**Background**

Buyers of mechanical ornaments want a wooden walking horse for a desk or shelf. It strides on the spot above its own stand, with knees that fold, hooves that tilt, and a head and tail that move with the stride. It is for adults, indoors, and is shown from one side. The maker is a small woodworking shop that routes its own parts and assembles by hand.

**Goals**

- All four legs, head and tail move together at about 40 strides a minute.
- It runs 8 hours on a charge, at 3.7 V and 0.4 W.
- One control starts and stops it. Neither the control nor the charging socket shows from the display side.
- A leg can be held by a finger while it runs, with 1 N at the toe, without harm to the horse or its drive.
- The workshop can reach the moving parts inside the horse again with hand tools.

**Constraints**

- Volume: 600 a year.
- Size: within 350 mm long, 140 mm wide and 300 mm high, at every point of the stride.
- Mass: under 700 g.
- It stays upright on a 15° sideways slope.
- No hoof touches the stand.
- Dry rooms, through the seasons. Swelling and shrinking wood must not jam it.
- It charges by USB-C and accepts plug bodies up to 12.35 x 6.5 mm. It stands still while charging and does not start when the plug is pulled.
- The shop's finest routing cutter is 1 mm. Fitting and tuning are done by hand at a bench.

## Design

### What a finger does to a leg

The horse carries only itself, so the worst load is a finger on a toe. The toe hangs about 130 mm below the hip axle, and the hip disc's rod pin is 20.5 mm from that axle. As one stiff lever, 1 N gives 1 x 130 / 20.5 = 6.3 N in the rod. The folding stages can raise this, so I size every rod and joint for 10 N.

Running freely, I estimate 0.01 N m at the crank. The power budget of 0.4 W leaves room for one small motor.

### One motor, and where it sits

| Choice | Options | Decision |
|---|---|---|
| Moving the legs | A servo at each of three joints per leg; a plain crank and rocker; a crank with a folding linkage | Twelve servos, each about 12 mm thick, would not hide behind links 7 mm wide. A plain rocker swings a stiff leg. The folding linkage wins. |
| Motor position | Across the body; in the stand | The gearmotor with its shaft is 35 mm long and the body is 20 mm wide inside. It goes in the stand, and no wire enters the horse. |
| Power up to the horse | Shaft and bevel gears in the post; round belt beside the post | Gears would pass a held leg's load to the motor. A belt slips. |
| Leg joints | Pins pressed into wood; headed pins with an end screw | A press fit in 3.5 mm of wood loosens with the seasons. With a screw seated on the pin, the pin's length sets the float. |

### A leg that folds at the knee

The crankshaft lies at z 175 with a throw of 13. Each flank has one crank pin with four rods, two per leg. The cranks stand 180° apart.

In each leg, an upper rod rocks a disc on the shoulder or hip axle, and a lower rod moves a swing link and an arch. Two scissor stages follow: lever and arch, then forearm (or gaskin) and cannon. They fold the knee, and the pastern tilts the hoof. Both hind legs share one set of lengths, and so do both forelegs.

### Five layers without washers

The links cross, so each flank has five layers at a pitch of 4.2 mm. Links are 3.5 thick and 7 wide with 10 mm eyes. First-layer discs and arches are 6 thick because they seat the long pins.

Loose washers at more than 40 pivots would slow hand assembly. The links therefore carry their own spacers: 0.6 mm pads toward the next layer and 4.8 or 9 mm bosses across empty ones. This makes most links handed. The outermost pin heads lie 40.7 mm from the middle plane, so the legs are 81.4 mm wide, inside the stand's 125.

The crank pin is the hard case. Its outer rod acts 14.5 mm outside the disc's pad:

- Pin bending: 10 x 14.5 / 6.2 mm³ = 23 MPa, easy for stainless steel, which yields at 190 MPa or more.
- Wood seat, 4 mm across and 6.3 deep below its lead-in: 10/25.2 + 6 x 180/(4 x 6.3²) = 7.2 MPa at its edge. Across the grain beech yields at roughly 7 to 10 MPa, so the seat isn't shown to hold. The rod force must be worked out through the folding stages; unless it proves well below 10 N, the disc needs a wider metal bush or a deeper seat.

### Belt, torque and slip

The pulleys have pitch diameters of 18 and 30, a reduction of 1.67. An endless 355 mm belt on a path of about 381 mm is stretched 7%. The motor's plate slides down 6 mm in its bracket to take up slack.

| At the crank | N m |
|---|---|
| Needed, estimated | 0.01 |
| Belt slips, estimated | 0.06 |
| Motor, rated, before losses: 0.04 x 1.67 | 0.067 |
| Motor, stalled: 0.15 x 1.67 | 0.25 |

After losses I count on 0.05 N m at the crank for steady running. A held leg makes the belt slip at 0.06, well before the motor stalls. At the light load the motor turns at 75 x (1 - 0.006/0.15) = 72 rpm, which gives 43 strides a minute before belt losses.

The shaft turns in two flanged acetal bushes. The body may swell by 0.5 mm in width, and the shaft has 0.3 mm of float at each bush, 0.6 in all.

### Head and tail from the same shaft

An eccentric with a throw of 2 pushes a rod on the neck's arm, 21.5 mm below its pivot. The neck rocks 4/21.5 rad, or 11°. Its weight torque of about 0.02 N m is 0.9 N in the rod, and only 0.002 N m at the crank. A control link stretches the head out as the neck sinks, and a bar under the back raises the tail.

### Pieces and how they are made

At 600 a year there are 24,000 leg links to make. Routing leaves spacers and rounded edges on a planed board, which a laser cannot.

| Pieces | Material | Process | What it asks of the shape |
|---|---|---|---|
| Links, discs, body, neck, head | Beech | Routed | Spacers on one face; grain along the links |
| Base, hooves, mane, forelock, tail | Walnut | Routed | Gaps between tufts no finer than the 1 mm cutter |
| Post | Beech | Turned, then milled | Half lap and cross pin set the heading |
| Cover | Plywood | Laser-cut | Flat, countersunk |
| Bushes, sleeves | Acetal | Turned | Crank bushes 0.1 over size, as pressing closes them |
| Eccentric | Acetal | Routed | One set-up |
| Crankshaft, stout pins | Stainless steel 303 | Turned, tapped; the shaft's flats milled | All flats face one way |
| Pulleys | Aluminium 6061-T6 | Turned, tapped | Hub for a set screw |
| Motor bracket and plate | Galvanised steel DX51D | Laser-cut; bracket bent once | Slots for belt tension |
| Touch button | Brass C360, nickel-plated | Turned, knurled | Bare hole for the soldered lead |
| Board | FR4 | Etched, placed | Parts on one side |

Bought: N20 gearmotor at 150:1, 1000 mAh cell, belt, 3 mm binding posts, M2 wafer-head screws, dowels, connectors and feet.

### The stand as ballast and electrics box

A solid walnut base of this outline would weigh about 670 g by itself, so it is hollowed, with 9 mm walls. It still keeps the weight low: about 350 g at 25 mm height and 290 g at about 155 mm put the centre of mass near 84 mm. With the feet 36 mm from the centreline, it tips at atan(36/84) = 23°.

The touch button and socket sit in the far wall. The 14 x 8 tunnel leaves 0.75 mm or more at the sides of the largest plug and about 0.5 mm at its corners. Three leads, from cell, motor and button, end in plugs on the board, and a clip holds the motor's pair off the belt. The charger's 5 V switches off the touch chip's supply, which also clears its latch.

### Building it, and getting back in

1. Lay the near flank's pins head down in a nest and stack the links from the outside inward.
2. Add the near plate with its bushes, spacer, block and post.
3. Lay in eccentric, neck, tail, head and crank pulley.
4. Glue the post into the base and fit the motor.
5. Hang the endless belt through the open slots of the block and the slit in the base.
6. Push on the far side, built as a unit, then fit cell, board and cover.

The far side comes off with its legs after three plate screws and one screw in the crankshaft. That opens the belt, eccentric, neck and tail.

### Verdict on the brief

| Target | Verdict |
|---|---|
| 350 x 140 x 300 mm | Met: about 310 x 125 x 267, with head and tail at their extremes |
| Under 700 g | Met by estimate: specified at 605 g; my sum of the pieces is about 640 g, and it stays under 700 g even if all the wood is a tenth denser |
| 40 strides a minute | To be tested; 43 calculated before belt losses |
| 3.7 V, 0.4 W | To be tested; 3.7 V x 0.1 A = 0.37 W |
| 8 hours | To be tested; 1000 mAh / 100 mA = 10 h, in runs of up to an hour, as the touch chip then stops the motor; the buyer must still say whether 8 hours unbroken are wanted, which needs another timer setting or chip |
| Head, tail and legs together | Met: one crankshaft moves all |
| 1 N at a toe, leg held | To be tested; the crank pin's seat is the weak spot, with its rod force to be settled first |
| 15° slope | Met by estimate, 23° |
| Hooves clear the stand | To be tested; I expect about 4 mm |
| Seasonal swelling | Shaft float 0.6 against 0.5 mm, which leaves 0.1 for the tolerances of boards and flanges, so it must be measured on each horse and the flanges faced to suit; the leg joints are to be tested |
| USB-C plug body | Met, about 0.5 mm clear at the corners |
| Still while charging, no restart | To be tested on the board |
| One control; it and the socket hidden | Met: one touch button, and both sit in the far wall |
| Access with hand tools | Met, four screws |
| 1 mm cutter, bench assembly | Assembly met, by the steps above. Widths met: face lines 1 mm, gaps between tufts about 1.2. Depth open: the mane is 11 mm thick and the forelock 10, so the cutter's reach must be checked, or both glued up from thinner layers |

I accept three trade-offs. Handed links mean more shapes to keep in order. The four axle bushes must be reamed again after pressing. The crankshaft's far screw can be reached only with the crank turned so that no rod covers it.

design.py (build123d, millimetres) builds the pieces and their assembly, and ends with product, the parts list, where each made piece names the folder of its shop programs. Its other words: bodies: what moves as one, the first standing still; joins: how the copies of a body hold; joints: a tree, each at 0 in the pose drawn; loops: pins that close a linkage; couples: gears, screws, belts and cables; cables: drawn only; order: each copy with the way it comes from, and how far; show: about six seconds of the product at work; yearly: how many are made in a year; spec: the ratings, loads, sizes and flows of such a product; drives: what moves each axis. Part 1 of 2:

FILE: design.py
"""Walking horse automaton: a beech horse that strides above a walnut base, driven by one gearmotor through a belt."""
import cmath
import math
from collections import namedtuple

from build123d import *

# Points on the flank are (x, z): x forward from the post, z up from the table. The near flank is -y.

# ---- Base
BASE_LENGTH, BASE_WIDTH, BASE_HEIGHT = 222, 125, 49
BASE_END_R, BASE_TOP_R, BASE_FOOT_R = 48, 16, 5
BASE_SHIFT = 8  # the base's centre lies ahead of the post
FOOT_D, FOOT_H, FOOT_AT = 10, 1.5, (66, 36)  # rubber feet
BASE_WALL, CEILING, ROOM_R = 9, 41.5, 5.5  # the room inside the base and its corner radius
PAD_SIZE, PAD_Y, PAD_Z = (42, 43), -4.5, 32.5  # boss for the post and the motor bracket
COVER_T, COVER_INSET, COVER_PLAY = 3, 6.5, 0.5  # plywood cover in a rebate
COVER_SCREW_AT, COVER_BOSS_R = (89, 23), 8
PILOT_SMALL, PILOT_LARGE, PILOT_DEPTH = 1.8, 2.1, 11  # pilot holes for 2.5 and 2.9 screws
POST_D, POST_SOCKET, TENON_D, POST_CHAMFER, GLUE_GAP = 8.5, 12.5, 7.5, 0.5, 0.1
LAP_L, MORTISE_L, POST_PIN_Z = 3.5, 12, 154  # a half lap at the post's foot and a pin through its tenon set the horse's heading
BELT_D, BELT_Y, BELT_HOLE_D, BELT_HOLE_X = 3, 4, 6, 10
BELT_SLIT_W = 3.2  # a slit behind the post joins the belt holes and lets the endless belt through
BASE_TOP = FOOT_H + BASE_HEIGHT
BASE_SIDE_R = ((BASE_LENGTH / 2 - BASE_END_R) ** 2 + (BASE_WIDTH / 2) ** 2 - BASE_END_R ** 2) / (BASE_WIDTH - 2 * BASE_END_R)

# ---- Drive in the base: N20 gearmotor, 12 x 10, two M1.6 on 9, D shaft of 3
MOTOR_Z, MOTOR_Y = 22.5, -5.5
MOTOR_W, MOTOR_H, GEARBOX_L, MOTOR_L, MOTOR_HOLES = 12, 10, 9, 24, 9
MOTOR_SHAFT_D, MOTOR_SHAFT_L, MOTOR_FLAT = 3, 10, 1
BRACKET_T, BRACKET_R, BRACKET_W, BRACKET_L, BRACKET_DROP = 1, 1, 34, 16, 11
BRACKET_SCREW_X, BRACKET_SCREW_Y, BRACKET_SCREW_HOLE, MOTOR_SCREW_HOLE, MOTOR_PILOT_HOLE = 11, 10, 3.2, 1.8, 4.2
MOTOR_PLATE, CLAMP_D, CLAMP_X = (33, 12, 1.5), 3, 12  # the motor's plate is clamped to the bracket by two M3 screws
SLOT_W, SLOT_UP, SLOT_DOWN, NOTCH_PLAY = 3.4, 1, 6, 0.2  # it slides down in slots to tighten the belt, guided by the gearbox
MOTOR_PITCH_D, CRANK_PITCH_D = 18, 30  # pulleys, at the middle of the belt; the small one is 6 cords across
RIM_W, RIM_OVER, GROOVE_R = 5, 1, 1.6
MOTOR_HUB, CRANK_HUB = (9, 3.5), (12, 3)  # diameter and length, each with an M2 set screw
SET_SCREW_D, SET_SCREW_L = 2, 3

# ---- Electrics in the base
BOARD_SIZE, BOARD_T, BOARD_Y, BOARD_Z, BOARD_SCREW_X, BOARD_SCREW_Y, BOARD_HOLE_D = (46, 28), 1.6, 37.5, 22.5, 18.5, 0, 3.2
LEDGE_W, LEDGE_Y = 18, 32
USB_SIZE, USB_TUNNEL = (8.9, 6.8, 3.2), (14, 8, 1.5)  # USB-C receptacle; the tunnel passes a square-cornered USB-IF plug body of 12.35 x 6.5
PH_PITCH, PH_DEPTH, PH_HEIGHT, PH_MATED, PH_GRIP, SOCKET_Y = 2, 4.5, 6, 8, 0.04, -10.5  # JST PH
SOCKETS = {"cell": (-13, 3), "motor": (0, 2), "touch": (13, 2)}  # place along the board, and poles
CELL_SIZE, CELL_X, CELL_RECESS, TAPE_T = (34, 50, 6), 56, 2, 1
WIRE_D, WIRE_BEND, CLIP_AT, CLIP_W, CLIP_T, CLIP_GAP = 1, 6.5, (28, -21), 10, 1, 1.1  # the clip keeps the motor's leads off the belt
LAMP_X, LAMP_H = 12, 0.5  # two side-view lamps, red for charging and green for full, shine into a light pipe beside the socket
PIPE_D, PIPE_L, PIPE_HEAD_D, PIPE_HEAD_T = 4, 9, 5, 1
BUTTON_D, BUTTON_HEAD_D, BUTTON_L, BUTTON_ANGLE, BUTTON_Z = 8, 11, 12, 14, 21

# ---- Body
CRANK = (0, 175)
BODY_GAP, PLATE_T, EDGE_R = 20, 5, 1
BODY = [(-48, 210.5), (-39, 209.3), (-29, 207.4), (-14, 206.5), (5.5, 207.5), (24, 209.5), (39.5, 213.5), (50.5, 215), (64, 211.5), (76.5, 202),
        (84, 186), (81.5, 169), (67.5, 153.5), (49, 146), (30.5, 145.5), (15, 148), (4, 150), (-4, 150), (-10.5, 148.3), (-17, 150), (-25, 151),
        (-39, 149.5), (-56, 149), (-68.5, 152.5), (-76.5, 163.5), (-79.5, 179), (-74.5, 194.5), (-66, 203.8), (-57, 209)]
SPACER_UNDERSIDE = [(-69, 198.5), (-64, 202), (-57, 203), (-50, 198), (-42, 194.5), (-22, 196), (0, 197), (20, 195.5), (39, 196)]
BLOCK_HALF, BLOCK_TOP, BLOCK_BOTTOM, BLOCK_HOLLOW_R, BLOCK_BELT_X, BLOCK_BOSS_R = 35, 163, 150.5, 17, 14, 4.5  # post block
DOWEL_D, DOWEL_L, DOWEL_DEPTH = 4, 26, 3.2  # glued on the near side, dry in the far plate
SPACER_DOWELS, BLOCK_DOWELS = [(-42, 202), (31, 203.5)], [(-29.5, 157), (29.5, 157)]
BELLY_SCREWS, BODY_HEAD_D, BODY_SINK, BODY_CLEAR, BODY_PILOT = [(-10.5, 153.5), (10.5, 153.5)], 5, 0.5, 2.7, 9  # black screws
SPACER_SCREWS, BLOCK_SCREWS = [(-12, 201.5), (14, 202)], [(22, 157)]  # the far plate comes off with these, between the links
SHAFT_D, SHAFT_END_D, SHAFT_MID_FLAT, SHAFT_END_FLAT = 6, 5, 2.6, 2  # the far journal is as thin as the ends, so that pulley and eccentric pass it
JOURNAL_PLAY, SHAFT_PLAY, END_FLOAT, WOOD_PRESS = 0.08, 0.02, 0.3, 0.1  # the shaft floats at each bush, as the body swells by up to 0.5
BUSH_WALL, BUSH_FLANGE = 1, 2.5  # acetal bushes for crankshaft and axles; the flange stands this far round the bore
BUSH_CLOSURE = 0.1  # the crankshaft's bushes are reamed this much over size, as their bores close when they are pressed in
CRANK_DISC_D, CRANK_THROW, CRANK_ANGLE = 35, 13, 162

# ---- Legs: five layers of links on each flank
LINK_T, LINK_W, EYE_D, BLEND_R, LAYER = 3.5, 7, 10, 1.6, 4.2
DISC_T, PLATE_GAP = 6, 1.7  # discs and arches, the first layer, are thicker to seat the long pins, and stand clear of the plate
PAD_D, BOSS_D = 6.8, 7.5  # the links carry their own spacers: a pad toward the next layer, a boss across an empty one
# Each pivot is a pin with a plain head outside and an M2 screw in its inner end. The screw seats on the pin, so the pin's length sets the float.
PIN_D, PIN_HEAD_D, STOUT_D, STOUT_HEAD_D, PIN_HEAD_T = 3, 5, 4, 5.5, 1  # the stout pins are those of crank, lower rods and axles
FLOAT, HEAD_FLOAT = 0.1, 0.2  # at each spacer and under the head
LEAD_IN, PIN_CHAMFER = 0.3, 0.2
SNUG, FREE = 0.02, 0.1  # a pin slips into the innermost link and runs in the others, all reamed
KEEPER_D, KEEPER_L, TAP_DEPTH, CORE_D, CORE_DEPTH = 2, 4, 5, 1.6, 6.5  # the screws and their holes
KEEPER_HEAD, WIDE_KEEPER_HEAD, SINK_PLAY = (4, 0.5), (7, 0.6), 0.2  # wafer heads for the thin and the stout pins
TONGUE_W = 10.5
# A link with three pins has them at (0, 0), at the point given and at (length, 0); bows are the sags of its curved bars.
Link = namedtuple("Link", "middle length bows")
FORE = dict(axle=(33, 181.5), hand=1, upper_rod=40.5, lower_rod=47.5, swing=35, swing_bow=-6.5, pastern=23.5, hoof_pins=9,
            disc=Link((4.5, -21.5), 26.5, (9.5, 10.5, 8.5)), arch=Link((25, 24), 41, (8.5, 5)), tongue=[(8, 14), (24, 9.5)],
            lever=Link((24.5, 11), 33.5, (5, 0)), shank=Link((33.5, 2), 46, (-6, 0)), cannon=Link((19, -5), 51, (0, -2)),
            hoof=[(-4.5, -4.5), (-9.5, -11), (10, -23), (14, 4.5)], rod_layers=(2, 4))
HIND = dict(axle=(-37.5, 184.5), hand=-1, upper_rod=40, lower_rod=43, swing=30, swing_bow=5, pastern=22, hoof_pins=9,
            disc=Link((-2.5, 22), 20.5, (-3.5, -9.5, -10)), arch=Link((22, -19.5), 36, (-8, -4)), tongue=[(6, -10.5), (16, 0)],
            lever=Link((21.5, -17), 31.5, (-5.5, -2.5)), shank=Link((29.5, -1), 48, (-1, 1)), cannon=Link((14.5, 13.5), 50, (0, 4)),
            hoof=[(-4.5, -3), (-12.5, -6), (1.5, -22.5), (17, 4.5)], rod_layers=(3, 5))
HOOF_EYE_R, HOOF_RADII = 4.5, (2, 1.3, 2, 4.5, 4.5)  # radii at the hollow of the heel, heel, toe and the two eyes

# ---- Neck, head and tail
NECK_PIVOT, LINK_ANCHOR, TAIL_PIVOT = (46.5, 207.5), (60.5, 182), (-58.5, 198)
POLL, CHEEK_PIN, TAIL_TIP = (119.5, 235), (124, 215), (-153.5, 156)
NECK_ARM, TAIL_ARM = (47, 186), (-58.5, 180)
NECK_T, NECK_GAP, CHEEK_T, CORE_T, TAIL_T, BAR_T = 3, 11, 3, 4, 4, 3
CROSS_PIN_D, CROSS_PIN_L, NECK_PIN_L, CHEEK_PIN_L = 2.5, 26, 16, 10  # parallel pins, ISO 2338 or DIN 7
CROSS_GLUED, CROSS_FREE = 2.55, 2.7  # their glued and their running holes
CROSS_STOP_D = 2  # the cross pins stop on a step in each plate, behind this smaller hole
MANE_PINS = [(55.5, 204.5), (67, 203)]  # through the mane's root, behind the body plates
ECCENTRIC_THROW, ECCENTRIC_D, ECCENTRIC_W, FLANGE_D, FLANGE_T, STRAP_PLAY, STRAP_D = 2, 16, 3.5, 21, 2.5, 0.5, 24.5
BAR_W, BAR_EYE_D, TAIL_BAR_BOW, NECK_ROD_Y, TAIL_BAR_Y = 5, 8, -9, 1.35, -2.3
CONTROL_PATH = [(84, 190), (102, 209), (113, 218)]  # the control link stays behind the neck plates
SLEEVE_D, SLEEVE_BORE, SLEEVE_L, NECK_SLEEVE_L, ROD_SLEEVE_L = 5, 2.7, 7.8, 1.3, 3.9
SMALL_WASHER = (2.7, 6, 0.5)
NECK = [(53, 211.3), (59.5, 214.7), (65.5, 220.5), (70, 223.3), (72, 223.2), (73.3, 221.7), (75.5, 221.3), (79, 224), (88, 232.5), (105, 241.5), (114, 242),
        (121.5, 239.5), (124, 234), (121.5, 229.5), (117, 224), (115, 218), (112, 212.5), (105, 204.5), (90, 187.7), (80, 176.7), (75, 172.5), (71.5, 174.5),
        (67.5, 182), (60, 187.5), (53.5, 186), (50.5, 183), (47, 181.7), (42.7, 186), (42.3, 196), (42, 206), (43.5, 210.5), (47.5, 211.7)]
NECK_SLOTS = [([(106, 235.5), (99, 232), (89.5, 226), (81, 217), (73, 206)], 2.4),
              ([(109.5, 226), (104, 215.5), (97.5, 205.5), (89.5, 197), (82, 189.5)], 2.8)]
SLIT_END = 1.2  # slits and the gaps between tufts end round, as the cutter leaves them
HEAD = [(120.5, 240), (128.5, 239), (134.5, 236), (140.5, 232), (144.5, 226), (149, 211), (152, 199.5), (152.7, 191), (151, 187), (146, 185),
        (138.5, 187), (135.3, 191.5), (133.5, 196.5), (128.5, 204), (119.5, 209), (113.5, 213.5), (111.5, 220), (112.5, 229), (115.5, 238)]
CORE_ROOM = [(105, 226), (128, 224), (131, 212), (126, 200), (105, 200)]  # room for the control link
EYE, EYE_SIZE, EYE_ANGLE = (141.3, 223), (4.4, 3.3), -20
NOSTRIL, NOSTRIL_SIZE = (149.5, 190.7), (4.8, 2.6)
FACE_LINES = [[(135.5, 226.5), (138, 225), (140.5, 224.2)], [(117.3, 223), (117.3, 216.5), (120, 211.5)], [(128.5, 206.5), (131.5, 203.5), (134.5, 201.5)]]
LINE_W, LINE_DEPTH = 1, 1.5  # brow, jaw and mouth, as wide as the finest cutter
# These outlines are strokes; where one ends short of the next, a round joins them.
MANE = [[(60.5, 213), (57, 217), (52, 220)], [(52, 221), (59, 222.5), (68.5, 226.8)], [(68, 228), (59, 223.9), (52.5, 223.3)],
        [(52.5, 224.5), (59, 227), (65.5, 228.7)], [(65.3, 230), (62, 229.8)], [(62, 231), (68.5, 232), (76, 232.8)],
        [(76, 234), (69, 233.5), (62.5, 233.3)], [(62.5, 234.5), (67, 236), (72, 237.2)], [(72, 238.5), (70, 239.3)],
        [(70, 240.5), (82, 244), (95, 244.8)], [(95, 246), (86, 245.8), (78, 245.8)], [(78, 247), (87, 249), (96, 248)],
        [(96.3, 249.2), (91, 250.8)], [(91, 252), (97, 251.5), (101, 248)], [(102.2, 248.7), (100.5, 252.5)],
        [(101.3, 253.3), (107, 252), (110.3, 247.5)], [(111.5, 248), (109.3, 252.3)], [(110.2, 253), (113, 250), (114.5, 246)],
        [(115.8, 246.3), (114.7, 250.5), (112.5, 253.5)], [(113.3, 254.3), (117.3, 250), (119.3, 242)],
        [(118.3, 241), (113, 240.3), (106, 238.5), (98, 235.3), (89, 229.5), (78, 219.5), (73, 211.5), (71.3, 203)],
        [(67, 198.7), (55.5, 200)], [(51.3, 204.5), (54, 208.3), (59.5, 210)]]
FORELOCK = [[(121, 238), (119.8, 246.5), (117, 253.3)], [(117.8, 254.2), (122.8, 251.3), (125.3, 245.5)], [(126.6, 245.8), (126, 250), (124.7, 253)],
            [(125.5, 253.8), (130.3, 250.5), (132.3, 243.8)], [(133.8, 243.7), (136.3, 247.7)], [(137.5, 247.5), (138, 244.8), (137.7, 242.5)],
            [(138.5, 241.5), (142.5, 241), (146.3, 239.3)], [(146.2, 238), (141, 237.5)], [(140.7, 236.3), (143, 235.2)],
            [(142.8, 234), (141.5, 233.3), (140, 231)], [(137, 231), (125, 236)]]
TAIL = [[(-63.5, 197), (-68, 194.7), (-74, 194.7), (-83, 196), (-101.5, 193), (-115.5, 184), (-125, 172.5)], [(-128, 171), (-132.5, 170.5)],
        [(-132.7, 169.5), (-119.5, 169), (-108.3, 176.3)], [(-107.4, 175.4), (-114, 168.7), (-121, 167.3), (-128, 167), (-137.5, 164.7), (-148, 164.5)],
        [(-148.2, 163.4), (-140.5, 162), (-130, 162), (-123, 159.5), (-116.5, 160.8)],
        [(-116, 159.6), (-124, 157.5), (-133.5, 159.7), (-146.5, 159.3), (-153.5, 156.3)], [(-153.3, 155.3), (-140.5, 155.5), (-127.5, 151.7)],
        [(-127.3, 150.3), (-136, 148.3), (-146, 149.8)], [(-146.7, 148.8), (-137.5, 143), (-120.5, 146.5), (-106, 158.5), (-97.3, 170)],
        [(-96, 169.5), (-99.5, 161), (-107.8, 152)], [(-107, 151.2), (-93, 159), (-82.5, 171.5), (-75, 178), (-65, 178.5)],
        [(-62, 176.8), (-58.5, 175.2), (-53.7, 180)], [(-53.7, 182), (-54.3, 197)], [(-55.5, 201), (-58.5, 202.2), (-62, 200.2)]]
TAIL_SLOTS = [([(-104.5, 178.5), (-100, 185.5), (-92.5, 190), (-83, 191.5), (-74, 191)], 2),
              ([(-93, 183), (-97, 175.5), (-104.5, 168), (-112.5, 164.3), (-119.5, 164.3)], 1.8),
              ([(-90.5, 171.5), (-88, 176), (-83, 180.5), (-77, 183.5)], 2.4),
              ([(-121, 173), (-117.5, 177.5), (-113, 182.5), (-107, 187), (-101.5, 190.2)], 1.6)]

BODY_HALF = BODY_GAP / 2 + PLATE_T
HEAD_T = 2 * CHEEK_T + CORE_T
UP, DOWN = (Align.CENTER, Align.CENTER, Align.MIN), (Align.CENTER, Align.CENTER, Align.MAX)
POST_FOOT, POST_TOP = BASE_TOP - POST_SOCKET, CRANK[1] - BLOCK_HOLLOW_R


# ---- Plane geometry: points are complex numbers x + iz
def pt(p):
    return p if isinstance(p, complex) else complex(*p)


def xy(p):
    return pt(p).real, pt(p).imag


def local(points, origin, toward=None):
    """Points of the flank as seen from a piece's origin, with its x axis toward a second point."""
    way = cmath.exp(1j * cmath.phase(pt(toward) - pt(origin))) if toward else 1
    return [xy((pt(p) - pt(origin)) / way) for p in points]


def meet(p, a, q, b, hand):
    """The pin that lies a from p and b from q, to the left (1) or the right (-1) of the line pq."""
    d = abs(q - p)
    along = (a * a - b * b + d * d) / (2 * d)
    return p + (q - p) / d * complex(along, hand * math.sqrt(a * a - along * along))


def carried(p, q, q_own, own):
    """Where a link's own point lies when its origin is at p and its point q_own at q."""
    return p + pt(own) * (q - p) / pt(q_own)


def leg_pins(leg, crank_angle):
    """Every pin of a leg at a crank angle."""
    hand, (disc, arch, lever, shank, cannon) = leg["hand"], (leg[k] for k in ("disc", "arch", "lever", "shank", "cannon"))
    crank, axle = pt(CRANK) + cmath.rect(CRANK_THROW, math.radians(crank_angle)), pt(leg["axle"])
    top = meet(crank, leg["upper_rod"], axle, disc.length, hand)
    low = meet(crank, leg["lower_rod"], axle, leg["swing"], -hand)
    side = carried(axle, top, (disc.length, 0), disc.middle)
    crown = meet(side, abs(pt(lever.middle)), low, abs(pt(arch.middle)), hand)
    outer, inner = carried(low, crown, arch.middle, (arch.length, 0)), carried(side, crown, lever.middle, (lever.length, 0))
    knee = meet(inner, abs(pt(shank.middle)), outer, abs(pt(cannon.middle)), -hand)
    fetlock, hoof = carried(inner, knee, shank.middle, (shank.length, 0)), carried(outer, knee, cannon.middle, (cannon.length, 0))
    tip = meet(fetlock, leg["pastern"], hoof, leg["hoof_pins"], 1)
    return dict(crank=crank, axle=axle, top=top, low=low, side=side, crown=crown, outer=outer, inner=inner, knee=knee, fetlock=fetlock, hoof=hoof, tip=tip)


ECCENTRIC_AT = pt(CRANK) + cmath.rect(ECCENTRIC_THROW, math.radians(CRANK_ANGLE))


# ---- Sketches
def blended(sketch, radius=BLEND_R):
    """An outline with its inside corners rounded."""
    with BuildSketch() as outline:
        add(sketch)
        offset(amount=radius)
        offset(amount=-radius)
    return outline.sketch


def bar_line(a, b, bow):
    with BuildLine(mode=Mode.PRIVATE) as line:
        SagittaArc(xy(a), xy(b), bow) if bow else Line(xy(a), xy(b))
    return line.edge()


def link_outline(pins, bows, tongue=None, width=LINK_W, eye=EYE_D):
    """Bars from pin to pin, with an eye at each."""
    bars = [bar_line(a, b, bow) for a, b, bow in zip(pins, pins[1:], bows)]
    stub = bar_line(*tongue, 0) if tongue else None
    with BuildSketch() as outline:
        for bar in bars:
            SlotArc(bar, width)
        with Locations(*pins):
            Circle(eye / 2)
        if tongue:
            SlotArc(stub, TONGUE_W)
    return blended(outline.sketch)


def stroke_outline(strokes):
    """A closed outline of strokes, each joined to the next by a round."""
    with BuildSketch() as outline:
        with BuildLine():
            curves = [Spline(*s) if len(s) > 2 else Line(*s) for s in strokes]
            for a, b in zip(curves, curves[1:] + curves[:1]):
                reach = (b @ 0 - a @ 1).length / (3 * math.cos(math.radians((a % 1).get_angle(b % 0)) / 4) ** 2)
                Bezier(a @ 1, a @ 1 + (a % 1) * reach, b @ 0 - (b % 0) * reach, b @ 0)
        make_face()
    return outline.sketch


def smooth_outline(points):
    with BuildSketch() as outline:
        with BuildLine():
            Spline(*points, periodic=True)
        make_face()
    return outline.sketch


def slit_outline(points, width):
    """A slit that swells to its width in the middle."""
    spine, steps = Edge.make_spline([Vector(p) for p in points]), [k / 6 for k in range(7)]
    half = lambda t: (SLIT_END + (width - SLIT_END) * math.sin(math.pi * t)) / 2
    left, right = ([spine @ t + (spine % t).rotate(Axis.Z, turn) * half(t) for t in steps] for turn in (90, -90))
    return stroke_outline([left, right[::-1]])


def flat_bore(d, flat):
    """A bore with a flat toward +y."""
    with BuildSketch() as bore:
        Circle(d / 2)
        with Locations((0, flat)):
            Rectangle(d, d, align=(Align.CENTER, Align.MIN), mode=Mode.SUBTRACT)
    return bore.sketch


def base_outline(inset=0.0):
    """The oval of four arcs."""
    end_x, side_y, end_r, side_r = BASE_LENGTH / 2 - BASE_END_R, BASE_SIDE_R - BASE_WIDTH / 2, BASE_END_R - inset, BASE_SIDE_R - inset
    x, y = xy(end_x + cmath.rect(end_r, math.atan2(side_y, end_x)))
    with BuildSketch() as oval:
        with BuildLine():
            for s in (1, -1):
                ThreePointArc((s * x, -s * y), (s * (end_x + end_r), 0), (s * x, s * y))
                ThreePointArc((s * x, s * y), (0, s * (side_r - side_y)), (-s * x, s * y))
        make_face()
    return oval.sketch


def four(at):
    return [(sx * at[0], sy * at[1]) for sx in (1, -1) for sy in (1, -1)]


# A pin's hole: its diameter, the spacer round it on the upper face, and the depth at which a screw's head seats in the lower face, if one does.
Eye = namedtuple("Eye", "d spacer sink", defaults=(0, None))


def board_piece(outline, thickness, eyes=(), windows=(), rounded=True):
    """A piece cut from a planed board: rounded edges, pin holes with their spacers and lead-ins, and windows."""
    with BuildPart() as piece:
        extrude(outline, thickness, dir=(0, 0, 1))
        if rounded:
            fillet(piece.faces().filter_by(Plane.XY).edges(), EDGE_R)
        for (x, y), (d, spacer, sink) in eyes:
            if spacer:
                with Locations((x, y, thickness)):
                    Cylinder((BOSS_D if spacer > LAYER else PAD_D) / 2, spacer, align=UP)
            with Locations((x, y, thickness + spacer)):
                CounterSinkHole(d / 2, d / 2 + LEAD_IN, thickness + spacer + 1, 90)
            with Locations(Plane((x, y, 0), z_dir=(0, 0, -1))):
                if sink is None:
                    CounterSinkHole(d / 2, d / 2 + LEAD_IN, thickness / 2, 90)
                elif sink:
                    Hole((KEEPER_HEAD[0] + SINK_PLAY) / 2, sink)
        for window in windows:
            extrude(window, thickness, dir=(0, 0, 1), mode=Mode.SUBTRACT)
    return piece.part


# ---- Legs. A near link has its inner face on z = 0; a far one is its mirror image.
def layer_face(layer):
    """How far a layer's outer face lies from the middle plane; layer 0 is the body plate."""
    return BODY_HALF + PLATE_GAP + DISC_T + (layer - 1) * LAYER if layer else BODY_HALF


def layer_back(layer):
    return layer_face(layer) - {0: PLATE_T, 1: DISC_T}.get(layer, LINK_T)


def spacer_between(inner, outer):
    return layer_back(outer) - layer_face(inner) - FLOAT


def grip(inner, outer):
    """From under a pin's head to the back of the innermost piece."""
    return layer_face(outer) + HEAD_FLOAT - layer_back(inner)


def seat(inner, outer):
    """The innermost eye on a thin pin. These pins come in whole millimetres, and the screw's head is sunk by the rest."""
    return Eye(PIN_D + SNUG, spacer_between(inner, outer), grip(inner, outer) % 1)


PAD = spacer_between(1, 2)
RUNS, RUNS_STOUT, SEAT_STOUT = Eye(PIN_D + FREE), Eye(STOUT_D + FREE), Eye(STOUT_D, PAD, 0)


def plain_link(length, eyes, bow=0):
    pins = [(0, 0), (length, 0)]
    return board_piece(link_outline(pins, [bow]), LINK_T, list(zip(pins, eyes)))


def upper_rod(leg):
    """A rod has its spacers on its inner face, and is turned over for the other flank."""
    return plain_link(leg["upper_rod"], (Eye(STOUT_D + FREE, PAD if leg["rod_layers"][0] > 2 else 0), RUNS))


def lower_rod(leg):
    """Its long boss brings the rod's force in to the foot of the pin."""
    return plain_link(leg["lower_rod"], (Eye(STOUT_D + FREE, PAD), Eye(STOUT_D + FREE, spacer_between(2, leg["rod_layers"][1]))))


def bent_link(link, eyes, tongue=None, thickness=LINK_T):
    pins = [(0, 0), link.middle, (link.length, 0)]
    return board_piece(link_outline(pins, link.bows, tongue), thickness, list(zip(pins, eyes)))


def rocker_disc(leg):
    disc = leg["disc"]
    pins = [(0, 0), (disc.length, 0), disc.middle]
    with BuildSketch() as outline:
        with BuildLine():
            for a, b, bow in zip(pins, pins[1:] + pins[:1], disc.bows):
                SagittaArc(a, b, bow)
        make_face()
        with Locations(*pins):
            Circle(EYE_D / 2)
    return board_piece(blended(outline.sketch), DISC_T, list(zip(pins, (Eye(STOUT_D + FREE, PAD), seat(1, leg["rod_layers"][0]), seat(1, 3)))))


def arch(leg):
    return bent_link(leg["arch"], (SEAT_STOUT, seat(1, 3), seat(1, 3)), leg["tongue"], DISC_T)


def lever(leg):
    return bent_link(leg["lever"], (RUNS, RUNS, seat(3, 4)))


def shank(leg):
    return bent_link(leg["shank"], (RUNS, RUNS, seat(4, 5)))


def cannon(leg):
    return bent_link(leg["cannon"], (RUNS, seat(3, 4), seat(3, 4)))


def hoof(leg):
    """The heel pin is the origin, the front pin lies on x."""
    pins = [(0, 0), (leg["hoof_pins"], 0)]
    with BuildSketch() as outline:
        with BuildLine():
            FilletPolyline(*leg["hoof"], (-HOOF_EYE_R, HOOF_EYE_R), radius=HOOF_RADII, close=True)
        make_face()
    return board_piece(outline.sketch, LINK_T, list(zip(pins, (RUNS, seat(4, 5)))))


def make_near_shoulder_disc():
    return rocker_disc(FORE)


def make_far_shoulder_disc():
    return mirror(rocker_disc(FORE), Plane.XZ)


def make_near_hip_disc():
    return rocker_disc(HIND)


def make_far_hip_disc():
    return mirror(rocker_disc(HIND), Plane.XZ)


def make_near_fore_arch():
    return arch(FORE)


def make_far_fore_arch():
    return mirror(arch(FORE), Plane.XZ)


def make_near_hind_arch():
    return arch(HIND)


def make_far_hind_arch():
    return mirror(arch(HIND), Plane.XZ)


def make_near_fore_lever():
    return lever(FORE)


def make_far_fore_lever():
    return mirror(lever(FORE), Plane.XZ)


def make_near_hind_lever():
    return lever(HIND)


def make_far_hind_lever():
    return mirror(lever(HIND), Plane.XZ)


def make_near_forearm():
    return shank(FORE)


def make_far_forearm():
    return mirror(shank(FORE), Plane.XZ)


def make_near_gaskin():
    return shank(HIND)


def make_far_gaskin():
    return mirror(shank(HIND), Plane.XZ)


def make_near_fore_cannon():
    return cannon(FORE)


def make_far_fore_cannon():
    return mirror(cannon(FORE), Plane.XZ)


def make_near_hind_cannon():
    return cannon(HIND)


def make_far_hind_cannon():
    return mirror(cannon(HIND), Plane.XZ)


def make_near_fore_hoof():
    return hoof(FORE)


def make_far_fore_hoof():
    return mirror(hoof(FORE), Plane.XZ)


def make_near_hind_hoof():
    return hoof(HIND)


def make_far_hind_hoof():
    return mirror(hoof(HIND), Plane.XZ)


def make_fore_upper_rod():
    return upper_rod(FORE)


def make_fore_lower_rod():
    return lower_rod(FORE)


def make_fore_swing_link():
    return plain_link(FORE["swing"], (RUNS_STOUT, RUNS_STOUT), FORE["swing_bow"])


def make_fore_pastern():
    return plain_link(FORE["pastern"], (RUNS, RUNS))


def make_hind_upper_rod():
    return upper_rod(HIND)


def make_hind_lower_rod():
    return lower_rod(HIND)


def make_hind_swing_link():
    return plain_link(HIND["swing"], (RUNS_STOUT, RUNS_STOUT), HIND["swing_bow"])


def make_hind_pastern():
    return plain_link(HIND["pastern"], (RUNS, RUNS))


SHAFT_SINK = WIDE_KEEPER_HEAD[1] + SINK_PLAY


def crank_disc(pin_side, tight, sink=0.0):
    """The shaft's flat lies toward +y, and the pin on that side (1) or opposite (-1)."""
    bore = flat_bore(SHAFT_END_D - JOURNAL_PLAY - tight, SHAFT_END_FLAT - tight / 2)
    with BuildSketch() as outline:
        Circle(CRANK_DISC_D / 2)
    blank = board_piece(outline.sketch, DISC_T, [((0, pin_side * CRANK_THROW), SEAT_STOUT)], [bore])
    with BuildPart() as disc:
        add(blank)
        with Locations(Plane.XY.rotated((180, 0, 0))):
            CounterSinkHole(SHAFT_END_FLAT / 2, SHAFT_END_D / 2 + LEAD_IN, DISC_T / 2, 90)
        if sink:
            with Locations((0, 0, DISC_T)):
                Hole((WIDE_KEEPER_HEAD[0] + SINK_PLAY) / 2, sink)
    return disc.part


def make_near_crank_disc():
    """Pressed on against the shaft's shoulder."""
    return crank_disc(-1, WOOD_PRESS)


def make_far_crank_disc():
    """A push fit, kept by a screw in the shaft's end"""
    return crank_disc(1, 0, SHAFT_SINK)


def pivot_pin(d, head_d, length):
    """The head stands on z = 0, and the other end is tapped."""
    with BuildPart() as pin:
        Cylinder(head_d / 2, PIN_HEAD_T, align=UP)
        Cylinder(d / 2, length, align=DOWN)
        chamfer([pin.edges().filter_by(GeomType.CIRCLE).sort_by(Axis.Z)[k] for k in (0, -1)], PIN_CHAMFER)
        with Locations(Plane((0, 0, -length), z_dir=(0, 0, -1))):
            CounterBoreHole(CORE_D / 2, KEEPER_D / 2, TAP_DEPTH, CORE_DEPTH)
    return pin.part


STOUT_PINS = {"Long pin": (1, HIND["rod_layers"][1]), "Middle pin": (1, FORE["rod_layers"][1]), "Axle": (0, 2)}  # innermost and outermost layer


def stout_pin(name):
    return pivot_pin(STOUT_D - SNUG, STOUT_HEAD_D, grip(*STOUT_PINS[name]))


def make_long_pin():
    return stout_pin("Long pin")


def make_middle_pin():
    return stout_pin("Middle pin")


def make_axle():
    return stout_pin("Axle")


# ---- Body: the crankshaft's axis is the origin
def in_body(points):
    return local(points, CRANK)


def facing(points, z, way):
    """Places for holes that enter the face at z which looks up (1) or down (-1)."""
    return [Plane((x, y, z), z_dir=(0, 0, way)) for x, y in points]


AXLES, CROSS_PINS, DOWELS = [FORE["axle"], HIND["axle"]], [NECK_PIVOT, LINK_ANCHOR, TAIL_PIVOT], SPACER_DOWELS + BLOCK_DOWELS
FAR_SCREWS = SPACER_SCREWS + BLOCK_SCREWS


def body_plate(journal, cross_hole, screws):
    """The inner face is z = 0."""
    outline = smooth_outline(in_body(BODY))
    with BuildPart() as plate:
        extrude(outline, PLATE_T, dir=(0, 0, 1))
        fillet(plate.faces().sort_by(Axis.Z)[-1].edges(), EDGE_R)
        for points, bore in (([CRANK], journal), (AXLES, STOUT_D)):
            with Locations(*facing(in_body(points), PLATE_T, 1)):
                CounterSinkHole(bore / 2 + BUSH_WALL, bore / 2 + BUSH_WALL + LEAD_IN, counter_sink_angle=90)
        for points, d in ((CROSS_PINS, cross_hole), (DOWELS, DOWEL_D + GLUE_GAP)):
            with Locations(*facing(in_body(points), 0, -1)):
                CounterSinkHole(d / 2, d / 2 + LEAD_IN, DOWEL_DEPTH, 90)
        with Locations(*in_body(CROSS_PINS)):
            Hole(CROSS_STOP_D / 2)
        with Locations(*facing(in_body(screws), PLATE_T - BODY_SINK, 1)):
            CounterSinkHole(BODY_CLEAR / 2, BODY_HEAD_D / 2, counter_sink_angle=90)
    return plate.part


def make_near_plate():
    return body_plate(SHAFT_D, CROSS_GLUED, BELLY_SCREWS)


def make_far_plate():
    return mirror(body_plate(SHAFT_END_D, CROSS_FREE, FAR_SCREWS), Plane.XY)


def make_back_spacer():
    """The far face is z = 0."""
    outline, under, r = smooth_outline(in_body(BODY)), in_body(SPACER_UNDERSIDE), (DOWEL_D + GLUE_GAP) / 2
    with BuildSketch() as above:
        with BuildLine():
            Spline(*under)
            Polyline(under[-1], (under[-1][0], 60), (under[0][0], 60), under[0])
        make_face()
    with BuildPart() as spacer:
        extrude(outline, BODY_GAP, dir=(0, 0, 1))
        extrude(above.sketch, BODY_GAP, dir=(0, 0, 1), mode=Mode.INTERSECT)
        with Locations(*facing(in_body(SPACER_DOWELS), BODY_GAP, 1)):
            CounterSinkHole(r, r + LEAD_IN, counter_sink_angle=90)
        with Locations(*facing(in_body(SPACER_SCREWS), 0, -1)):
            Hole(PILOT_SMALL / 2, BODY_PILOT)
    return spacer.part


BLOCK_SLOT_DEPTH, POST_PIN_DEPTH = BODY_GAP / 2 - BELT_Y + BELT_HOLE_D / 2, (BODY_GAP + NECK_PIN_L) / 2


def make_post_block():
    """The far face is z = 0. The belt's slots are open on that side."""
    bottom, r = BLOCK_BOTTOM - CRANK[1], (DOWEL_D + GLUE_GAP) / 2
    with BuildSketch() as outline:
        with Locations((0, bottom)):
            RectangleRounded(2 * BLOCK_HALF, BLOCK_TOP - BLOCK_BOTTOM, 2, align=(Align.CENTER, Align.MIN))
        with Locations(*in_body(BELLY_SCREWS)):
            Circle(BLOCK_BOSS_R)
        Circle(BLOCK_HOLLOW_R, mode=Mode.SUBTRACT)
    with BuildPart() as block:
        extrude(blended(outline.sketch, 2 * BLEND_R), BODY_GAP, dir=(0, 0, 1))
        with Locations(*facing(in_body(BLOCK_DOWELS), BODY_GAP, 1)):
            CounterSinkHole(r, r + LEAD_IN, counter_sink_angle=90)
        with Locations(*facing(in_body(BELLY_SCREWS), BODY_GAP, 1), *facing(in_body(BLOCK_SCREWS), 0, -1)):
            Hole(PILOT_SMALL / 2, BODY_PILOT)
        with Locations(*facing(in_body([(0, POST_PIN_Z)]), 0, -1)):
            CounterSinkHole(CROSS_GLUED / 2, CROSS_GLUED / 2 + LEAD_IN, POST_PIN_DEPTH, 90)
        with BuildSketch(Plane.XZ):
            with Locations((0, BODY_GAP / 2)):
                Circle((TENON_D + GLUE_GAP) / 2)
            with Locations(*[(s * BLOCK_BELT_X, 0) for s in (1, -1)]):
                Rectangle(BELT_HOLE_D, 2 * BLOCK_SLOT_DEPTH)
        extrude(amount=BLOCK_BOSS_R - bottom, mode=Mode.SUBTRACT)
    return block.part


def make_post():
    """The shoulder of the half lap is z = 0."""
    with BuildPart() as post:
        with Locations((0, 0, -LAP_L)):
            Cylinder(POST_D / 2, BLOCK_BOTTOM - POST_FOOT + LAP_L, align=UP)
        Cylinder(TENON_D / 2, POST_TOP - POST_FOOT, align=UP)
        chamfer([post.edges().filter_by(GeomType.CIRCLE).sort_by(Axis.Z)[k] for k in (0, -1)], POST_CHAMFER)
        Box(2 * POST_D, POST_D, 2 * LAP_L, align=(Align.CENTER, Align.MIN, Align.MAX), mode=Mode.SUBTRACT)
        with Locations(Plane((0, 0, POST_PIN_Z - POST_FOOT), z_dir=(0, 1, 0))):
            Hole(CROSS_GLUED / 2)
    return post.part


# ---- Drive
BUSHES = {"Near bush": (SHAFT_D, BUSH_CLOSURE, PLATE_GAP - END_FLOAT),  # bore as fitted, its oversize before pressing, flange
          "Far bush": (SHAFT_END_D, BUSH_CLOSURE, PLATE_GAP - END_FLOAT),
          "Axle bush": (STOUT_D, 0, PLATE_GAP - FLOAT)}  # its bore is sized last: reamed again to H7 after pressing


def bush_sizes(name):
    """Diameters of bore, seat and flange, and the flange's thickness."""
    bore, oversize, flange = BUSHES[name]
    return bore + oversize, bore + 2 * BUSH_WALL + WOOD_PRESS, bore + 2 * BUSH_FLANGE, flange


def bush(name):
    """Pressed into the plate from outside; the flange stands on z = 0."""
    *sizes, t = bush_sizes(name)
    bore, body, flange = (d / 2 for d in sizes)
    with BuildPart() as piece:
        with BuildSketch(Plane.XZ):
            Polygon((bore, -PLATE_T), (body - LEAD_IN, -PLATE_T), (body, LEAD_IN - PLATE_T), (body, 0), (flange, 0), (flange, t),
                    (bore + LEAD_IN, t), (bore, t - LEAD_IN), align=None)
        revolve(axis=Axis.Z)
    return piece.part


def make_near_bush():
    return bush("Near bush")


def make_far_bush():
    return bush("Far bush")


def make_axle_bush():
    return bush("Axle bush")


# Along the crankshaft, from the middle plane toward the near side
SHAFT_NEAR, SHAFT_FAR, DISC_BACK = layer_face(1), SHAFT_SINK - layer_face(1), layer_back(1)
ECCENTRIC_STOP, HUB_END = ECCENTRIC_W + FLANGE_T + RIM_W / 2 - BELT_Y, -BELT_Y - RIM_W / 2 - CRANK_HUB[1]


def make_crankshaft():
    """All flats look toward +y."""
    with BuildPart() as shaft:
        for d, start, end in ((SHAFT_END_D, SHAFT_FAR, SHAFT_NEAR), (SHAFT_D, HUB_END, DISC_BACK)):
            with Locations((0, 0, start)):
                Cylinder((d - JOURNAL_PLAY) / 2, end - start, align=UP)
        rims = shaft.edges().filter_by(GeomType.CIRCLE)
        chamfer([rims.sort_by(Axis.Z)[0], rims.sort_by(Axis.Z)[-1], rims.group_by(SortBy.RADIUS)[-1].sort_by(Axis.Z)[0]], LEAD_IN)
        for flat, start, end in ((SHAFT_END_FLAT, SHAFT_FAR, -DISC_BACK), (SHAFT_MID_FLAT, HUB_END, ECCENTRIC_STOP), (SHAFT_END_FLAT, DISC_BACK, SHAFT_NEAR)):
            with Locations((0, flat, start)):
                Box(SHAFT_D, 1, end - start, align=(Align.CENTER, Align.MIN, Align.MIN), mode=Mode.SUBTRACT)
        with Locations(*facing([(0, 0)], SHAFT_FAR, -1)):
            CounterBoreHole(CORE_D / 2, KEEPER_D / 2, TAP_DEPTH, CORE_DEPTH)
    return shaft.part


def pulley_profile(pitch_d, hub):
    """Rim radius, radius of the groove's centre, and the heights of the hub's end and of the set screw. The groove lies at z = 0."""
    return pitch_d / 2 + RIM_OVER, pitch_d / 2 - BELT_D / 2 + GROOVE_R, RIM_W / 2 + hub[1], RIM_W / 2 + hub[1] / 2


def pulley(pitch_d, hub, bore):
    rim, groove, top, screw = pulley_profile(pitch_d, hub)
    with BuildPart() as wheel:
        with BuildSketch(Plane.XZ):
            Polygon((bore / 2 + LEAD_IN, -RIM_W / 2), (rim, -RIM_W / 2), (rim, RIM_W / 2), (hub[0] / 2, RIM_W / 2), (hub[0] / 2, top),
                    (bore / 2 + LEAD_IN, top), (bore / 2, top - LEAD_IN), (bore / 2, LEAD_IN - RIM_W / 2), align=None)
            with Locations((groove + RIM_OVER, 0)):
                SlotCenterToCenter(2 * RIM_OVER, 2 * GROOVE_R, mode=Mode.SUBTRACT)
        revolve(axis=Axis.Z)
        with BuildSketch(Plane.XZ):
            with Locations((0, screw)):
                Circle(SET_SCREW_D / 2)
        extrude(amount=-hub[0], mode=Mode.SUBTRACT)
    return wheel.part


def make_crank_pulley():
    return pulley(CRANK_PITCH_D, CRANK_HUB, SHAFT_D)


def make_motor_pulley():
    return pulley(MOTOR_PITCH_D, MOTOR_HUB, MOTOR_SHAFT_D)


def make_eccentric():
    """The flange lies on z = 0. It slips over the shaft's flat, and the pulley keeps it against the flat's end."""
    bore = flat_bore(SHAFT_D, SHAFT_MID_FLAT + JOURNAL_PLAY / 2)
    with BuildPart() as eccentric:
        with Locations((0, -ECCENTRIC_THROW)):
            Cylinder(FLANGE_D / 2, FLANGE_T, align=(Align.CENTER, Align.CENTER, Align.MIN))
            Cylinder(ECCENTRIC_D / 2, FLANGE_T + ECCENTRIC_W, align=(Align.CENTER, Align.CENTER, Align.MIN))
        chamfer(eccentric.faces().sort_by(Axis.Z)[-1].edges(), LEAD_IN)
        extrude(bore, FLANGE_T + ECCENTRIC_W, mode=Mode.SUBTRACT)
    return eccentric.part


BRACKET_HEIGHT = FOOT_H + PAD_Z - MOTOR_Z


def bracket_openings():
    """The slots of the clamp screws, and the notch in which the gearbox slides."""
    with BuildSketch() as openings:
        with Locations(*[(s * CLAMP_X, (SLOT_UP - SLOT_DOWN) / 2) for s in (1, -1)]):
            SlotCenterToCenter(SLOT_UP + SLOT_DOWN, SLOT_W, rotation=90)
        with Locations((0, MOTOR_H / 2 + SLOT_UP + NOTCH_PLAY)):
            Rectangle(MOTOR_W + 2 * NOTCH_PLAY, 2 * BRACKET_DROP, align=(Align.CENTER, Align.MAX))
    return openings.sketch


def make_motor_bracket():
    """The motor's face is the origin, its shaft points along +y, and the foot lies against the boss above."""
    openings, under = Plane.XZ * bracket_openings(), BRACKET_HEIGHT - BRACKET_T
    with BuildPart() as bracket:
        with BuildSketch(Plane.YZ) as section:
            Polygon((-BRACKET_T, -BRACKET_DROP), (0, -BRACKET_DROP), (0, BRACKET_HEIGHT), (-BRACKET_L, BRACKET_HEIGHT), (-BRACKET_L, under), (-BRACKET_T, under), align=None)
            for corner, r in (((-BRACKET_T, under), BRACKET_R), ((0, BRACKET_HEIGHT), BRACKET_R + BRACKET_T)):
                fillet(section.vertices().sort_by_distance(corner)[0], r)
        extrude(amount=BRACKET_W / 2, both=True)
        extrude(openings, BRACKET_T, dir=(0, -1, 0), mode=Mode.SUBTRACT)
        with Locations(*[(s * BRACKET_SCREW_X, -BRACKET_SCREW_Y) for s in (1, -1)]):
            Hole(BRACKET_SCREW_HOLE / 2)
    return bracket.part


def make_motor_plate():
    """The motor's face lies against z = 0."""
    with BuildPart() as plate:
        with BuildSketch():
            RectangleRounded(*MOTOR_PLATE[:2], 2)
            Circle(MOTOR_PILOT_HOLE / 2, mode=Mode.SUBTRACT)
            for pitch, d in ((MOTOR_HOLES, MOTOR_SCREW_HOLE), (2 * CLAMP_X, CLAMP_D)):
                with GridLocations(pitch, 0, 2, 1):
                    Circle(d / 2, mode=Mode.SUBTRACT)
        extrude(amount=MOTOR_PLATE[2])
    return plate.part


# ---- Neck, head and tail
def on_neck(points):
    return local(points, NECK_PIVOT, POLL)


def on_head(points):
    return local(points, POLL)


def make_neck_plate():
    eyes = [((0, 0), Eye(CROSS_FREE)), *((p, Eye(CROSS_GLUED)) for p in on_neck([NECK_ARM, POLL, *MANE_PINS]))]
    return board_piece(smooth_outline(on_neck(NECK)), NECK_T, eyes, [slit_outline(on_neck(p), w) for p, w in NECK_SLOTS])


def make_mane():
    return board_piece(stroke_outline([on_neck(s) for s in MANE]), NECK_GAP, [(p, Eye(CROSS_GLUED)) for p in on_neck(MANE_PINS)], rounded=False)


def make_forelock():
    tufts, skull = stroke_outline([on_head(s) for s in FORELOCK]), smooth_outline(on_head(HEAD))
    with BuildPart() as forelock:
        extrude(tufts, HEAD_T, dir=(0, 0, 1))
        extrude(skull, HEAD_T, dir=(0, 0, 1), mode=Mode.SUBTRACT)
    return forelock.part


def eye_outline():
    with BuildSketch() as eye:
        with Locations(*on_head([EYE])):
            SlotOverall(*EYE_SIZE, rotation=EYE_ANGLE)
    return eye.sketch


def face_lines():
    return [Edge.make_three_point_arc(*on_head(line)) for line in FACE_LINES]


def make_near_cheek():
    outline, eye, lines = smooth_outline(on_head(HEAD)), eye_outline(), face_lines()
    with BuildPart() as cheek:
        extrude(outline, CHEEK_T, dir=(0, 0, 1))
        fillet(cheek.faces().sort_by(Axis.Z)[-1].edges(), EDGE_R)
        for pin, d in ((POLL, CROSS_FREE), (CHEEK_PIN, CROSS_GLUED)):
            with Locations(*facing(on_head([pin]), 0, -1)):
                CounterSinkHole(d / 2, d / 2 + LEAD_IN, counter_sink_angle=90)
        with Locations((0, 0, CHEEK_T)):
            CounterSinkHole(CROSS_FREE / 2, CROSS_FREE / 2 + LEAD_IN, counter_sink_angle=90)
        extrude(eye, CHEEK_T, mode=Mode.SUBTRACT)
        with BuildSketch(Plane.XY.offset(CHEEK_T)):
            with Locations(*on_head([NOSTRIL])):
                SlotOverall(*NOSTRIL_SIZE, rotation=90)
        extrude(amount=-CHEEK_T, mode=Mode.SUBTRACT)
        with BuildSketch(Plane.XY.offset(CHEEK_T)):
            for line in lines:
                SlotArc(line, LINE_W)
        extrude(amount=-LINE_DEPTH, mode=Mode.SUBTRACT)
    return cheek.part


def make_far_cheek():
    return mirror(make_near_cheek(), Plane.XY)


def make_head_core():
    outline, eye = smooth_outline(on_head(HEAD)), eye_outline()
    with BuildPart() as core:
        extrude(outline, CORE_T, dir=(0, 0, 1))
        with BuildSketch():
            with BuildLine():
                FilletPolyline(*on_head(CORE_ROOM), radius=4, close=True)
            make_face()
        extrude(amount=CORE_T, dir=(0, 0, 1), mode=Mode.SUBTRACT)
        extrude(eye, CORE_T, mode=Mode.SUBTRACT)
        with Locations((0, 0, CORE_T)):
            CounterSinkHole(CROSS_FREE / 2, CROSS_FREE / 2 + LEAD_IN, counter_sink_angle=90)
    return core.part

def make_control_link():
    path = local([LINK_ANCHOR, *CONTROL_PATH, CHEEK_PIN], LINK_ANCHOR, CHEEK_PIN)
    with BuildLine() as spine:
        FilletPolyline(*path, radius=10)
    with BuildSketch() as outline:
        SlotArc(spine.wire(), BAR_W)
        with Locations(path[0], path[-1]):
            Circle(BAR_EYE_D / 2)
    return board_piece(blended(outline.sketch), LINK_T, [(path[0], Eye(CROSS_FREE)), (path[-1], Eye(CROSS_FREE))], rounded=False)


def make_neck_rod():
    length = abs(pt(NECK_ARM) - ECCENTRIC_AT)
    with BuildSketch() as outline:
        Rectangle(length, LINK_W - 1, align=(Align.MIN, Align.CENTER))
        Circle(STRAP_D / 2)
        with Locations((length, 0)):
            Circle(BAR_EYE_D / 2)
    with BuildSketch() as strap:
        Circle((ECCENTRIC_D + STRAP_PLAY) / 2)
    return board_piece(blended(outline.sketch, 2 * BLEND_R), BAR_T, [((length, 0), Eye(CROSS_FREE))], [strap.sketch], rounded=False)


def make_tail_bar():
    pins = local([NECK_ARM, TAIL_ARM], NECK_ARM, TAIL_ARM)
    return board_piece(link_outline(pins, [TAIL_BAR_BOW], width=BAR_W, eye=BAR_EYE_D), BAR_T, list(zip(pins, (Eye(CROSS_FREE), RUNS))), rounded=False)


TAIL_PIN_Y = TAIL_BAR_Y - BAR_T - HEAD_FLOAT
TAIL_PIN_L, TAIL_SINK = divmod(TAIL_T / 2 - TAIL_PIN_Y, 1)


def make_tail():
    """The grain runs along x, from the pivot to the tip."""
    on = lambda points: local(points, TAIL_PIVOT, TAIL_TIP)
    eyes = zip(on([TAIL_PIVOT, TAIL_ARM]), (Eye(CROSS_FREE), Eye(PIN_D + SNUG, sink=TAIL_SINK)))
    return board_piece(stroke_outline([on(s) for s in TAIL]), TAIL_T, list(eyes), [slit_outline(on(p), w) for p, w in TAIL_SLOTS], rounded=False)


def ring(bore, outside, length):
    with BuildPart() as piece:
        with BuildSketch():
            Circle(outside / 2)
            Circle(bore / 2, mode=Mode.SUBTRACT)
        extrude(amount=length)
    return piece.part


def make_long_sleeve():
    return ring(SLEEVE_BORE, SLEEVE_D, SLEEVE_L)


def make_neck_sleeve():
    return ring(SLEEVE_BORE, SLEEVE_D, NECK_SLEEVE_L)


def make_rod_sleeve():
    return ring(SLEEVE_BORE, SLEEVE_D, ROD_SLEEVE_L)


# ---- Base: the middle of its underside is the origin
POST_X = -BASE_SHIFT
BELT_HOLES = [(POST_X + s * BELT_HOLE_X, BELT_Y) for s in (1, -1)]
BRACKET_SCREWS = [(POST_X + s * BRACKET_SCREW_X, MOTOR_Y - BRACKET_SCREW_Y) for s in (1, -1)]
BOARD_SCREWS = [(s * BOARD_SCREW_X, BOARD_Y + BOARD_SCREW_Y) for s in (1, -1)]
USB_Z = BOARD_Z - BOARD_T - USB_SIZE[2] / 2
LAMP_Z = BOARD_Z - BOARD_T - LAMP_H
PIPE_SEAT = Plane((LAMP_X, BOARD_Y + BOARD_SIZE[1] / 2 + LAMP_H + PIPE_L, LAMP_Z), z_dir=(0, 1, 0))
BUTTON_WAY = Vector(0, 1, 0).rotate(Axis.Z, BUTTON_ANGLE)
BUTTON_FACE = Plane(Vector(0, BASE_WIDTH / 2 - BASE_SIDE_R, BUTTON_Z) + BUTTON_WAY * BASE_SIDE_R, z_dir=BUTTON_WAY)


def base_room(level):
    """The room inside the base: 0 below the board's ledges, 1 beside them, 2 beside the motor's boss too."""
    wall = base_outline(BASE_WALL)
    with BuildSketch() as room:
        add(wall)
        with Locations(*four(COVER_SCREW_AT)):
            Circle(COVER_BOSS_R, mode=Mode.SUBTRACT)
        if level > 0:
            with Locations(*[(x, LEDGE_Y) for x, _ in BOARD_SCREWS]):
                RectangleRounded(LEDGE_W, BASE_WIDTH / 2 - LEDGE_Y, ROOM_R, align=(Align.CENTER, Align.MIN), mode=Mode.SUBTRACT)
        offset(amount=-ROOM_R)
        offset(amount=ROOM_R)
        if level > 1:
            with Locations((POST_X, PAD_Y)):
                RectangleRounded(*PAD_SIZE, ROOM_R, mode=Mode.SUBTRACT)
    return room.sketch


def cell_recess():
    with BuildSketch() as recess:
        with Locations((CELL_X, 0)):
            RectangleRounded(CELL_SIZE[0] + 4, CELL_SIZE[1] + 4, ROOM_R)
    return recess.sketch


def usb_tunnel():
    with BuildSketch() as tunnel:
        RectangleRounded(*USB_TUNNEL)
    return tunnel.sketch


def belt_slit():
    arc = Edge.make_three_point_arc(BELT_HOLES[0], (POST_X, math.hypot(BELT_HOLE_X, BELT_Y)), BELT_HOLES[1])
    with BuildSketch() as slit:
        SlotArc(arc, BELT_SLIT_W)
    return slit.sketch


def mortise():
    """Takes the post's half lap, below the socket."""
    with BuildSketch() as opening:
        with Locations((POST_X, GLUE_GAP / 2)):
            RectangleRounded(MORTISE_L, POST_D / 2 + 2 * GLUE_GAP, BLEND_R, align=(Align.CENTER, Align.MAX))
    return opening.sketch


def make_base():
    tunnel = Plane.XZ.offset(-BASE_WIDTH / 2) * Pos(0, USB_Z) * usb_tunnel()
    outline, rebate, rooms, recess = base_outline(), base_outline(COVER_INSET), [base_room(k) for k in range(3)], cell_recess()
    slit, lap = belt_slit(), mortise()
    with BuildPart() as base:
        extrude(outline, BASE_HEIGHT)
        fillet(base.faces().sort_by(Axis.Z)[-1].edges(), BASE_TOP_R)
        fillet(base.faces().sort_by(Axis.Z)[0].edges(), BASE_FOOT_R)
        for sketch, depth in zip((rebate, *rooms, recess), (COVER_T, BOARD_Z, PAD_Z, CEILING, CEILING + CELL_RECESS)):
            extrude(sketch, depth, mode=Mode.SUBTRACT)
        with Locations((POST_X, 0, BASE_HEIGHT)):
            CounterSinkHole((POST_D + GLUE_GAP) / 2, (POST_D + GLUE_GAP) / 2 + LEAD_IN, POST_SOCKET, 90)
        with Locations(*BELT_HOLES):
            Hole(BELT_HOLE_D / 2)
        extrude(slit, BASE_HEIGHT, dir=(0, 0, 1), mode=Mode.SUBTRACT)
        extrude(lap, BASE_HEIGHT - POST_SOCKET, mode=Mode.SUBTRACT)
        for points, z, d in ((four(COVER_SCREW_AT), COVER_T, PILOT_SMALL), (BOARD_SCREWS, BOARD_Z, PILOT_LARGE), (BRACKET_SCREWS, PAD_Z, PILOT_LARGE)):
            with BuildSketch(Plane.XY.offset(z)):
                with Locations(*points):
                    Circle(d / 2)
            extrude(amount=PILOT_DEPTH, mode=Mode.SUBTRACT)
        extrude(tunnel, BASE_WALL + 1, mode=Mode.SUBTRACT)
        with Locations(PIPE_SEAT.offset(PIPE_HEAD_T)):
            CounterBoreHole((PIPE_D + GLUE_GAP) / 2, (PIPE_HEAD_D + GLUE_GAP) / 2, PIPE_HEAD_T, PIPE_HEAD_T + PIPE_L)
        with Locations(BUTTON_FACE):
            CounterSinkHole(BUTTON_D / 2, BUTTON_HEAD_D / 2, BASE_WALL + 1, 90)
    return base.part


COVER_HOLE_D, COVER_SINK_D = 2.7, 5.2


def make_cover():
    outline = base_outline(COVER_INSET + COVER_PLAY)
    with BuildPart() as cover:
        extrude(outline, COVER_T)
        with Locations(*[Plane((x, y, 0), z_dir=(0, 0, -1)) for x, y in four(COVER_SCREW_AT)]):
            CounterSinkHole(COVER_HOLE_D / 2, COVER_SINK_D / 2, counter_sink_angle=90)
    return cover.part


BUTTON_PRESS, BUTTON_RIM, LEAD_HOLE = 0.08, 0.3, (1.5, 3)


def make_touch_button():
    """A countersunk stud, knurled where it is pressed in; the wall's face is z = 0. The hole in its end stays bare brass, and the lead is soldered into it."""
    r, head = (BUTTON_D + BUTTON_PRESS) / 2, BUTTON_HEAD_D / 2
    with BuildPart() as button:
        with BuildSketch(Plane.XZ):
            Polygon((0, BUTTON_RIM), (0, LEAD_HOLE[1] - BUTTON_L), (LEAD_HOLE[0] / 2, LEAD_HOLE[1] - BUTTON_L), (LEAD_HOLE[0] / 2, -BUTTON_L),
                    (r - 0.5, -BUTTON_L), (r, 0.5 - BUTTON_L), (r, r - head), (head, 0), (head, BUTTON_RIM), align=None)
        revolve(axis=Axis.Z)
    return button.part


def make_board():
    with BuildPart() as board:
        with BuildSketch():
            RectangleRounded(*BOARD_SIZE, 2)
            with Locations(*[(s * BOARD_SCREW_X, BOARD_SCREW_Y) for s in (1, -1)]):
                Circle(BOARD_HOLE_D / 2, mode=Mode.SUBTRACT)
        extrude(amount=BOARD_T)
    return board.part


# ---- Bought parts
def make_binding_post(length):
    return pivot_pin(PIN_D, PIN_HEAD_D, length)


def make_keeper(head_d, head_h):
    """A wafer-head screw with a cross recess."""
    with BuildPart() as screw:
        Cylinder(head_d / 2, head_h, align=UP)
        Cylinder(KEEPER_D / 2, KEEPER_L, align=DOWN)
        chamfer(screw.faces().sort_by(Axis.Z)[0].edges(), PIN_CHAMFER)
        with BuildSketch(Plane.XY.offset(head_h)):
            for turn in (0, 90):
                Rectangle(0.8 * KEEPER_D, KEEPER_D / 5, rotation=turn)
        extrude(amount=-KEEPER_D / 2, mode=Mode.SUBTRACT)
    return screw.part


def make_clamp_screw():
    """ISO 4762 M3 x 5."""
    with BuildPart() as screw:
        Cylinder(5.5 / 2, CLAMP_D, align=UP)
        Cylinder(CLAMP_D / 2, 5, align=DOWN)
        chamfer([screw.edges().filter_by(GeomType.CIRCLE).sort_by(Axis.Z)[k] for k in (0, -1)], LEAD_IN)
        with BuildSketch(Plane.XY.offset(CLAMP_D)):
            RegularPolygon(2.5 / 2, 6, major_radius=False)
        extrude(amount=-1.6, mode=Mode.SUBTRACT)
    return screw.part


def make_light_pipe():
    with BuildPart() as pipe:
        Cylinder(PIPE_HEAD_D / 2, PIPE_HEAD_T, align=UP)
        Cylinder(PIPE_D / 2, PIPE_L, align=DOWN)
        chamfer([pipe.edges().filter_by(GeomType.CIRCLE).sort_by(Axis.Z)[k] for k in (0, -1)], LEAD_IN)
    return pipe.part


def make_dowel(d, length):
    with BuildPart() as dowel:
        Cylinder(d / 2, length, align=UP)
        chamfer(dowel.edges().filter_by(GeomType.CIRCLE), d / 10)
    return dowel.part


def make_screw(d, length, head_d, head_h, point=0.0):
    """A cross-recessed screw: pan head of height head_h, or countersunk if that is 0."""
    r, head = d / 2, head_d / 2
    tip = [(0.1, -length), (r, point - length)] if point else [(r - 0.2, -length), (r, 0.2 - length)]
    top = [(r, 0), (head, 0), (head, head_h / 2), (0.65 * head, head_h)] if head_h else [(r, r - head), (head, 0)]
    with BuildPart() as screw:
        with BuildSketch(Plane.XZ):
            Polygon((0, -length), *tip, *top, (0, head_h), align=None)
        revolve(axis=Axis.Z)
        with BuildSketch(Plane.XY.offset(head_h)):
            for turn in (0, 90):
                Rectangle(head, d / 5, rotation=turn)
        extrude(amount=-d / 3, mode=Mode.SUBTRACT)
    return screw.part
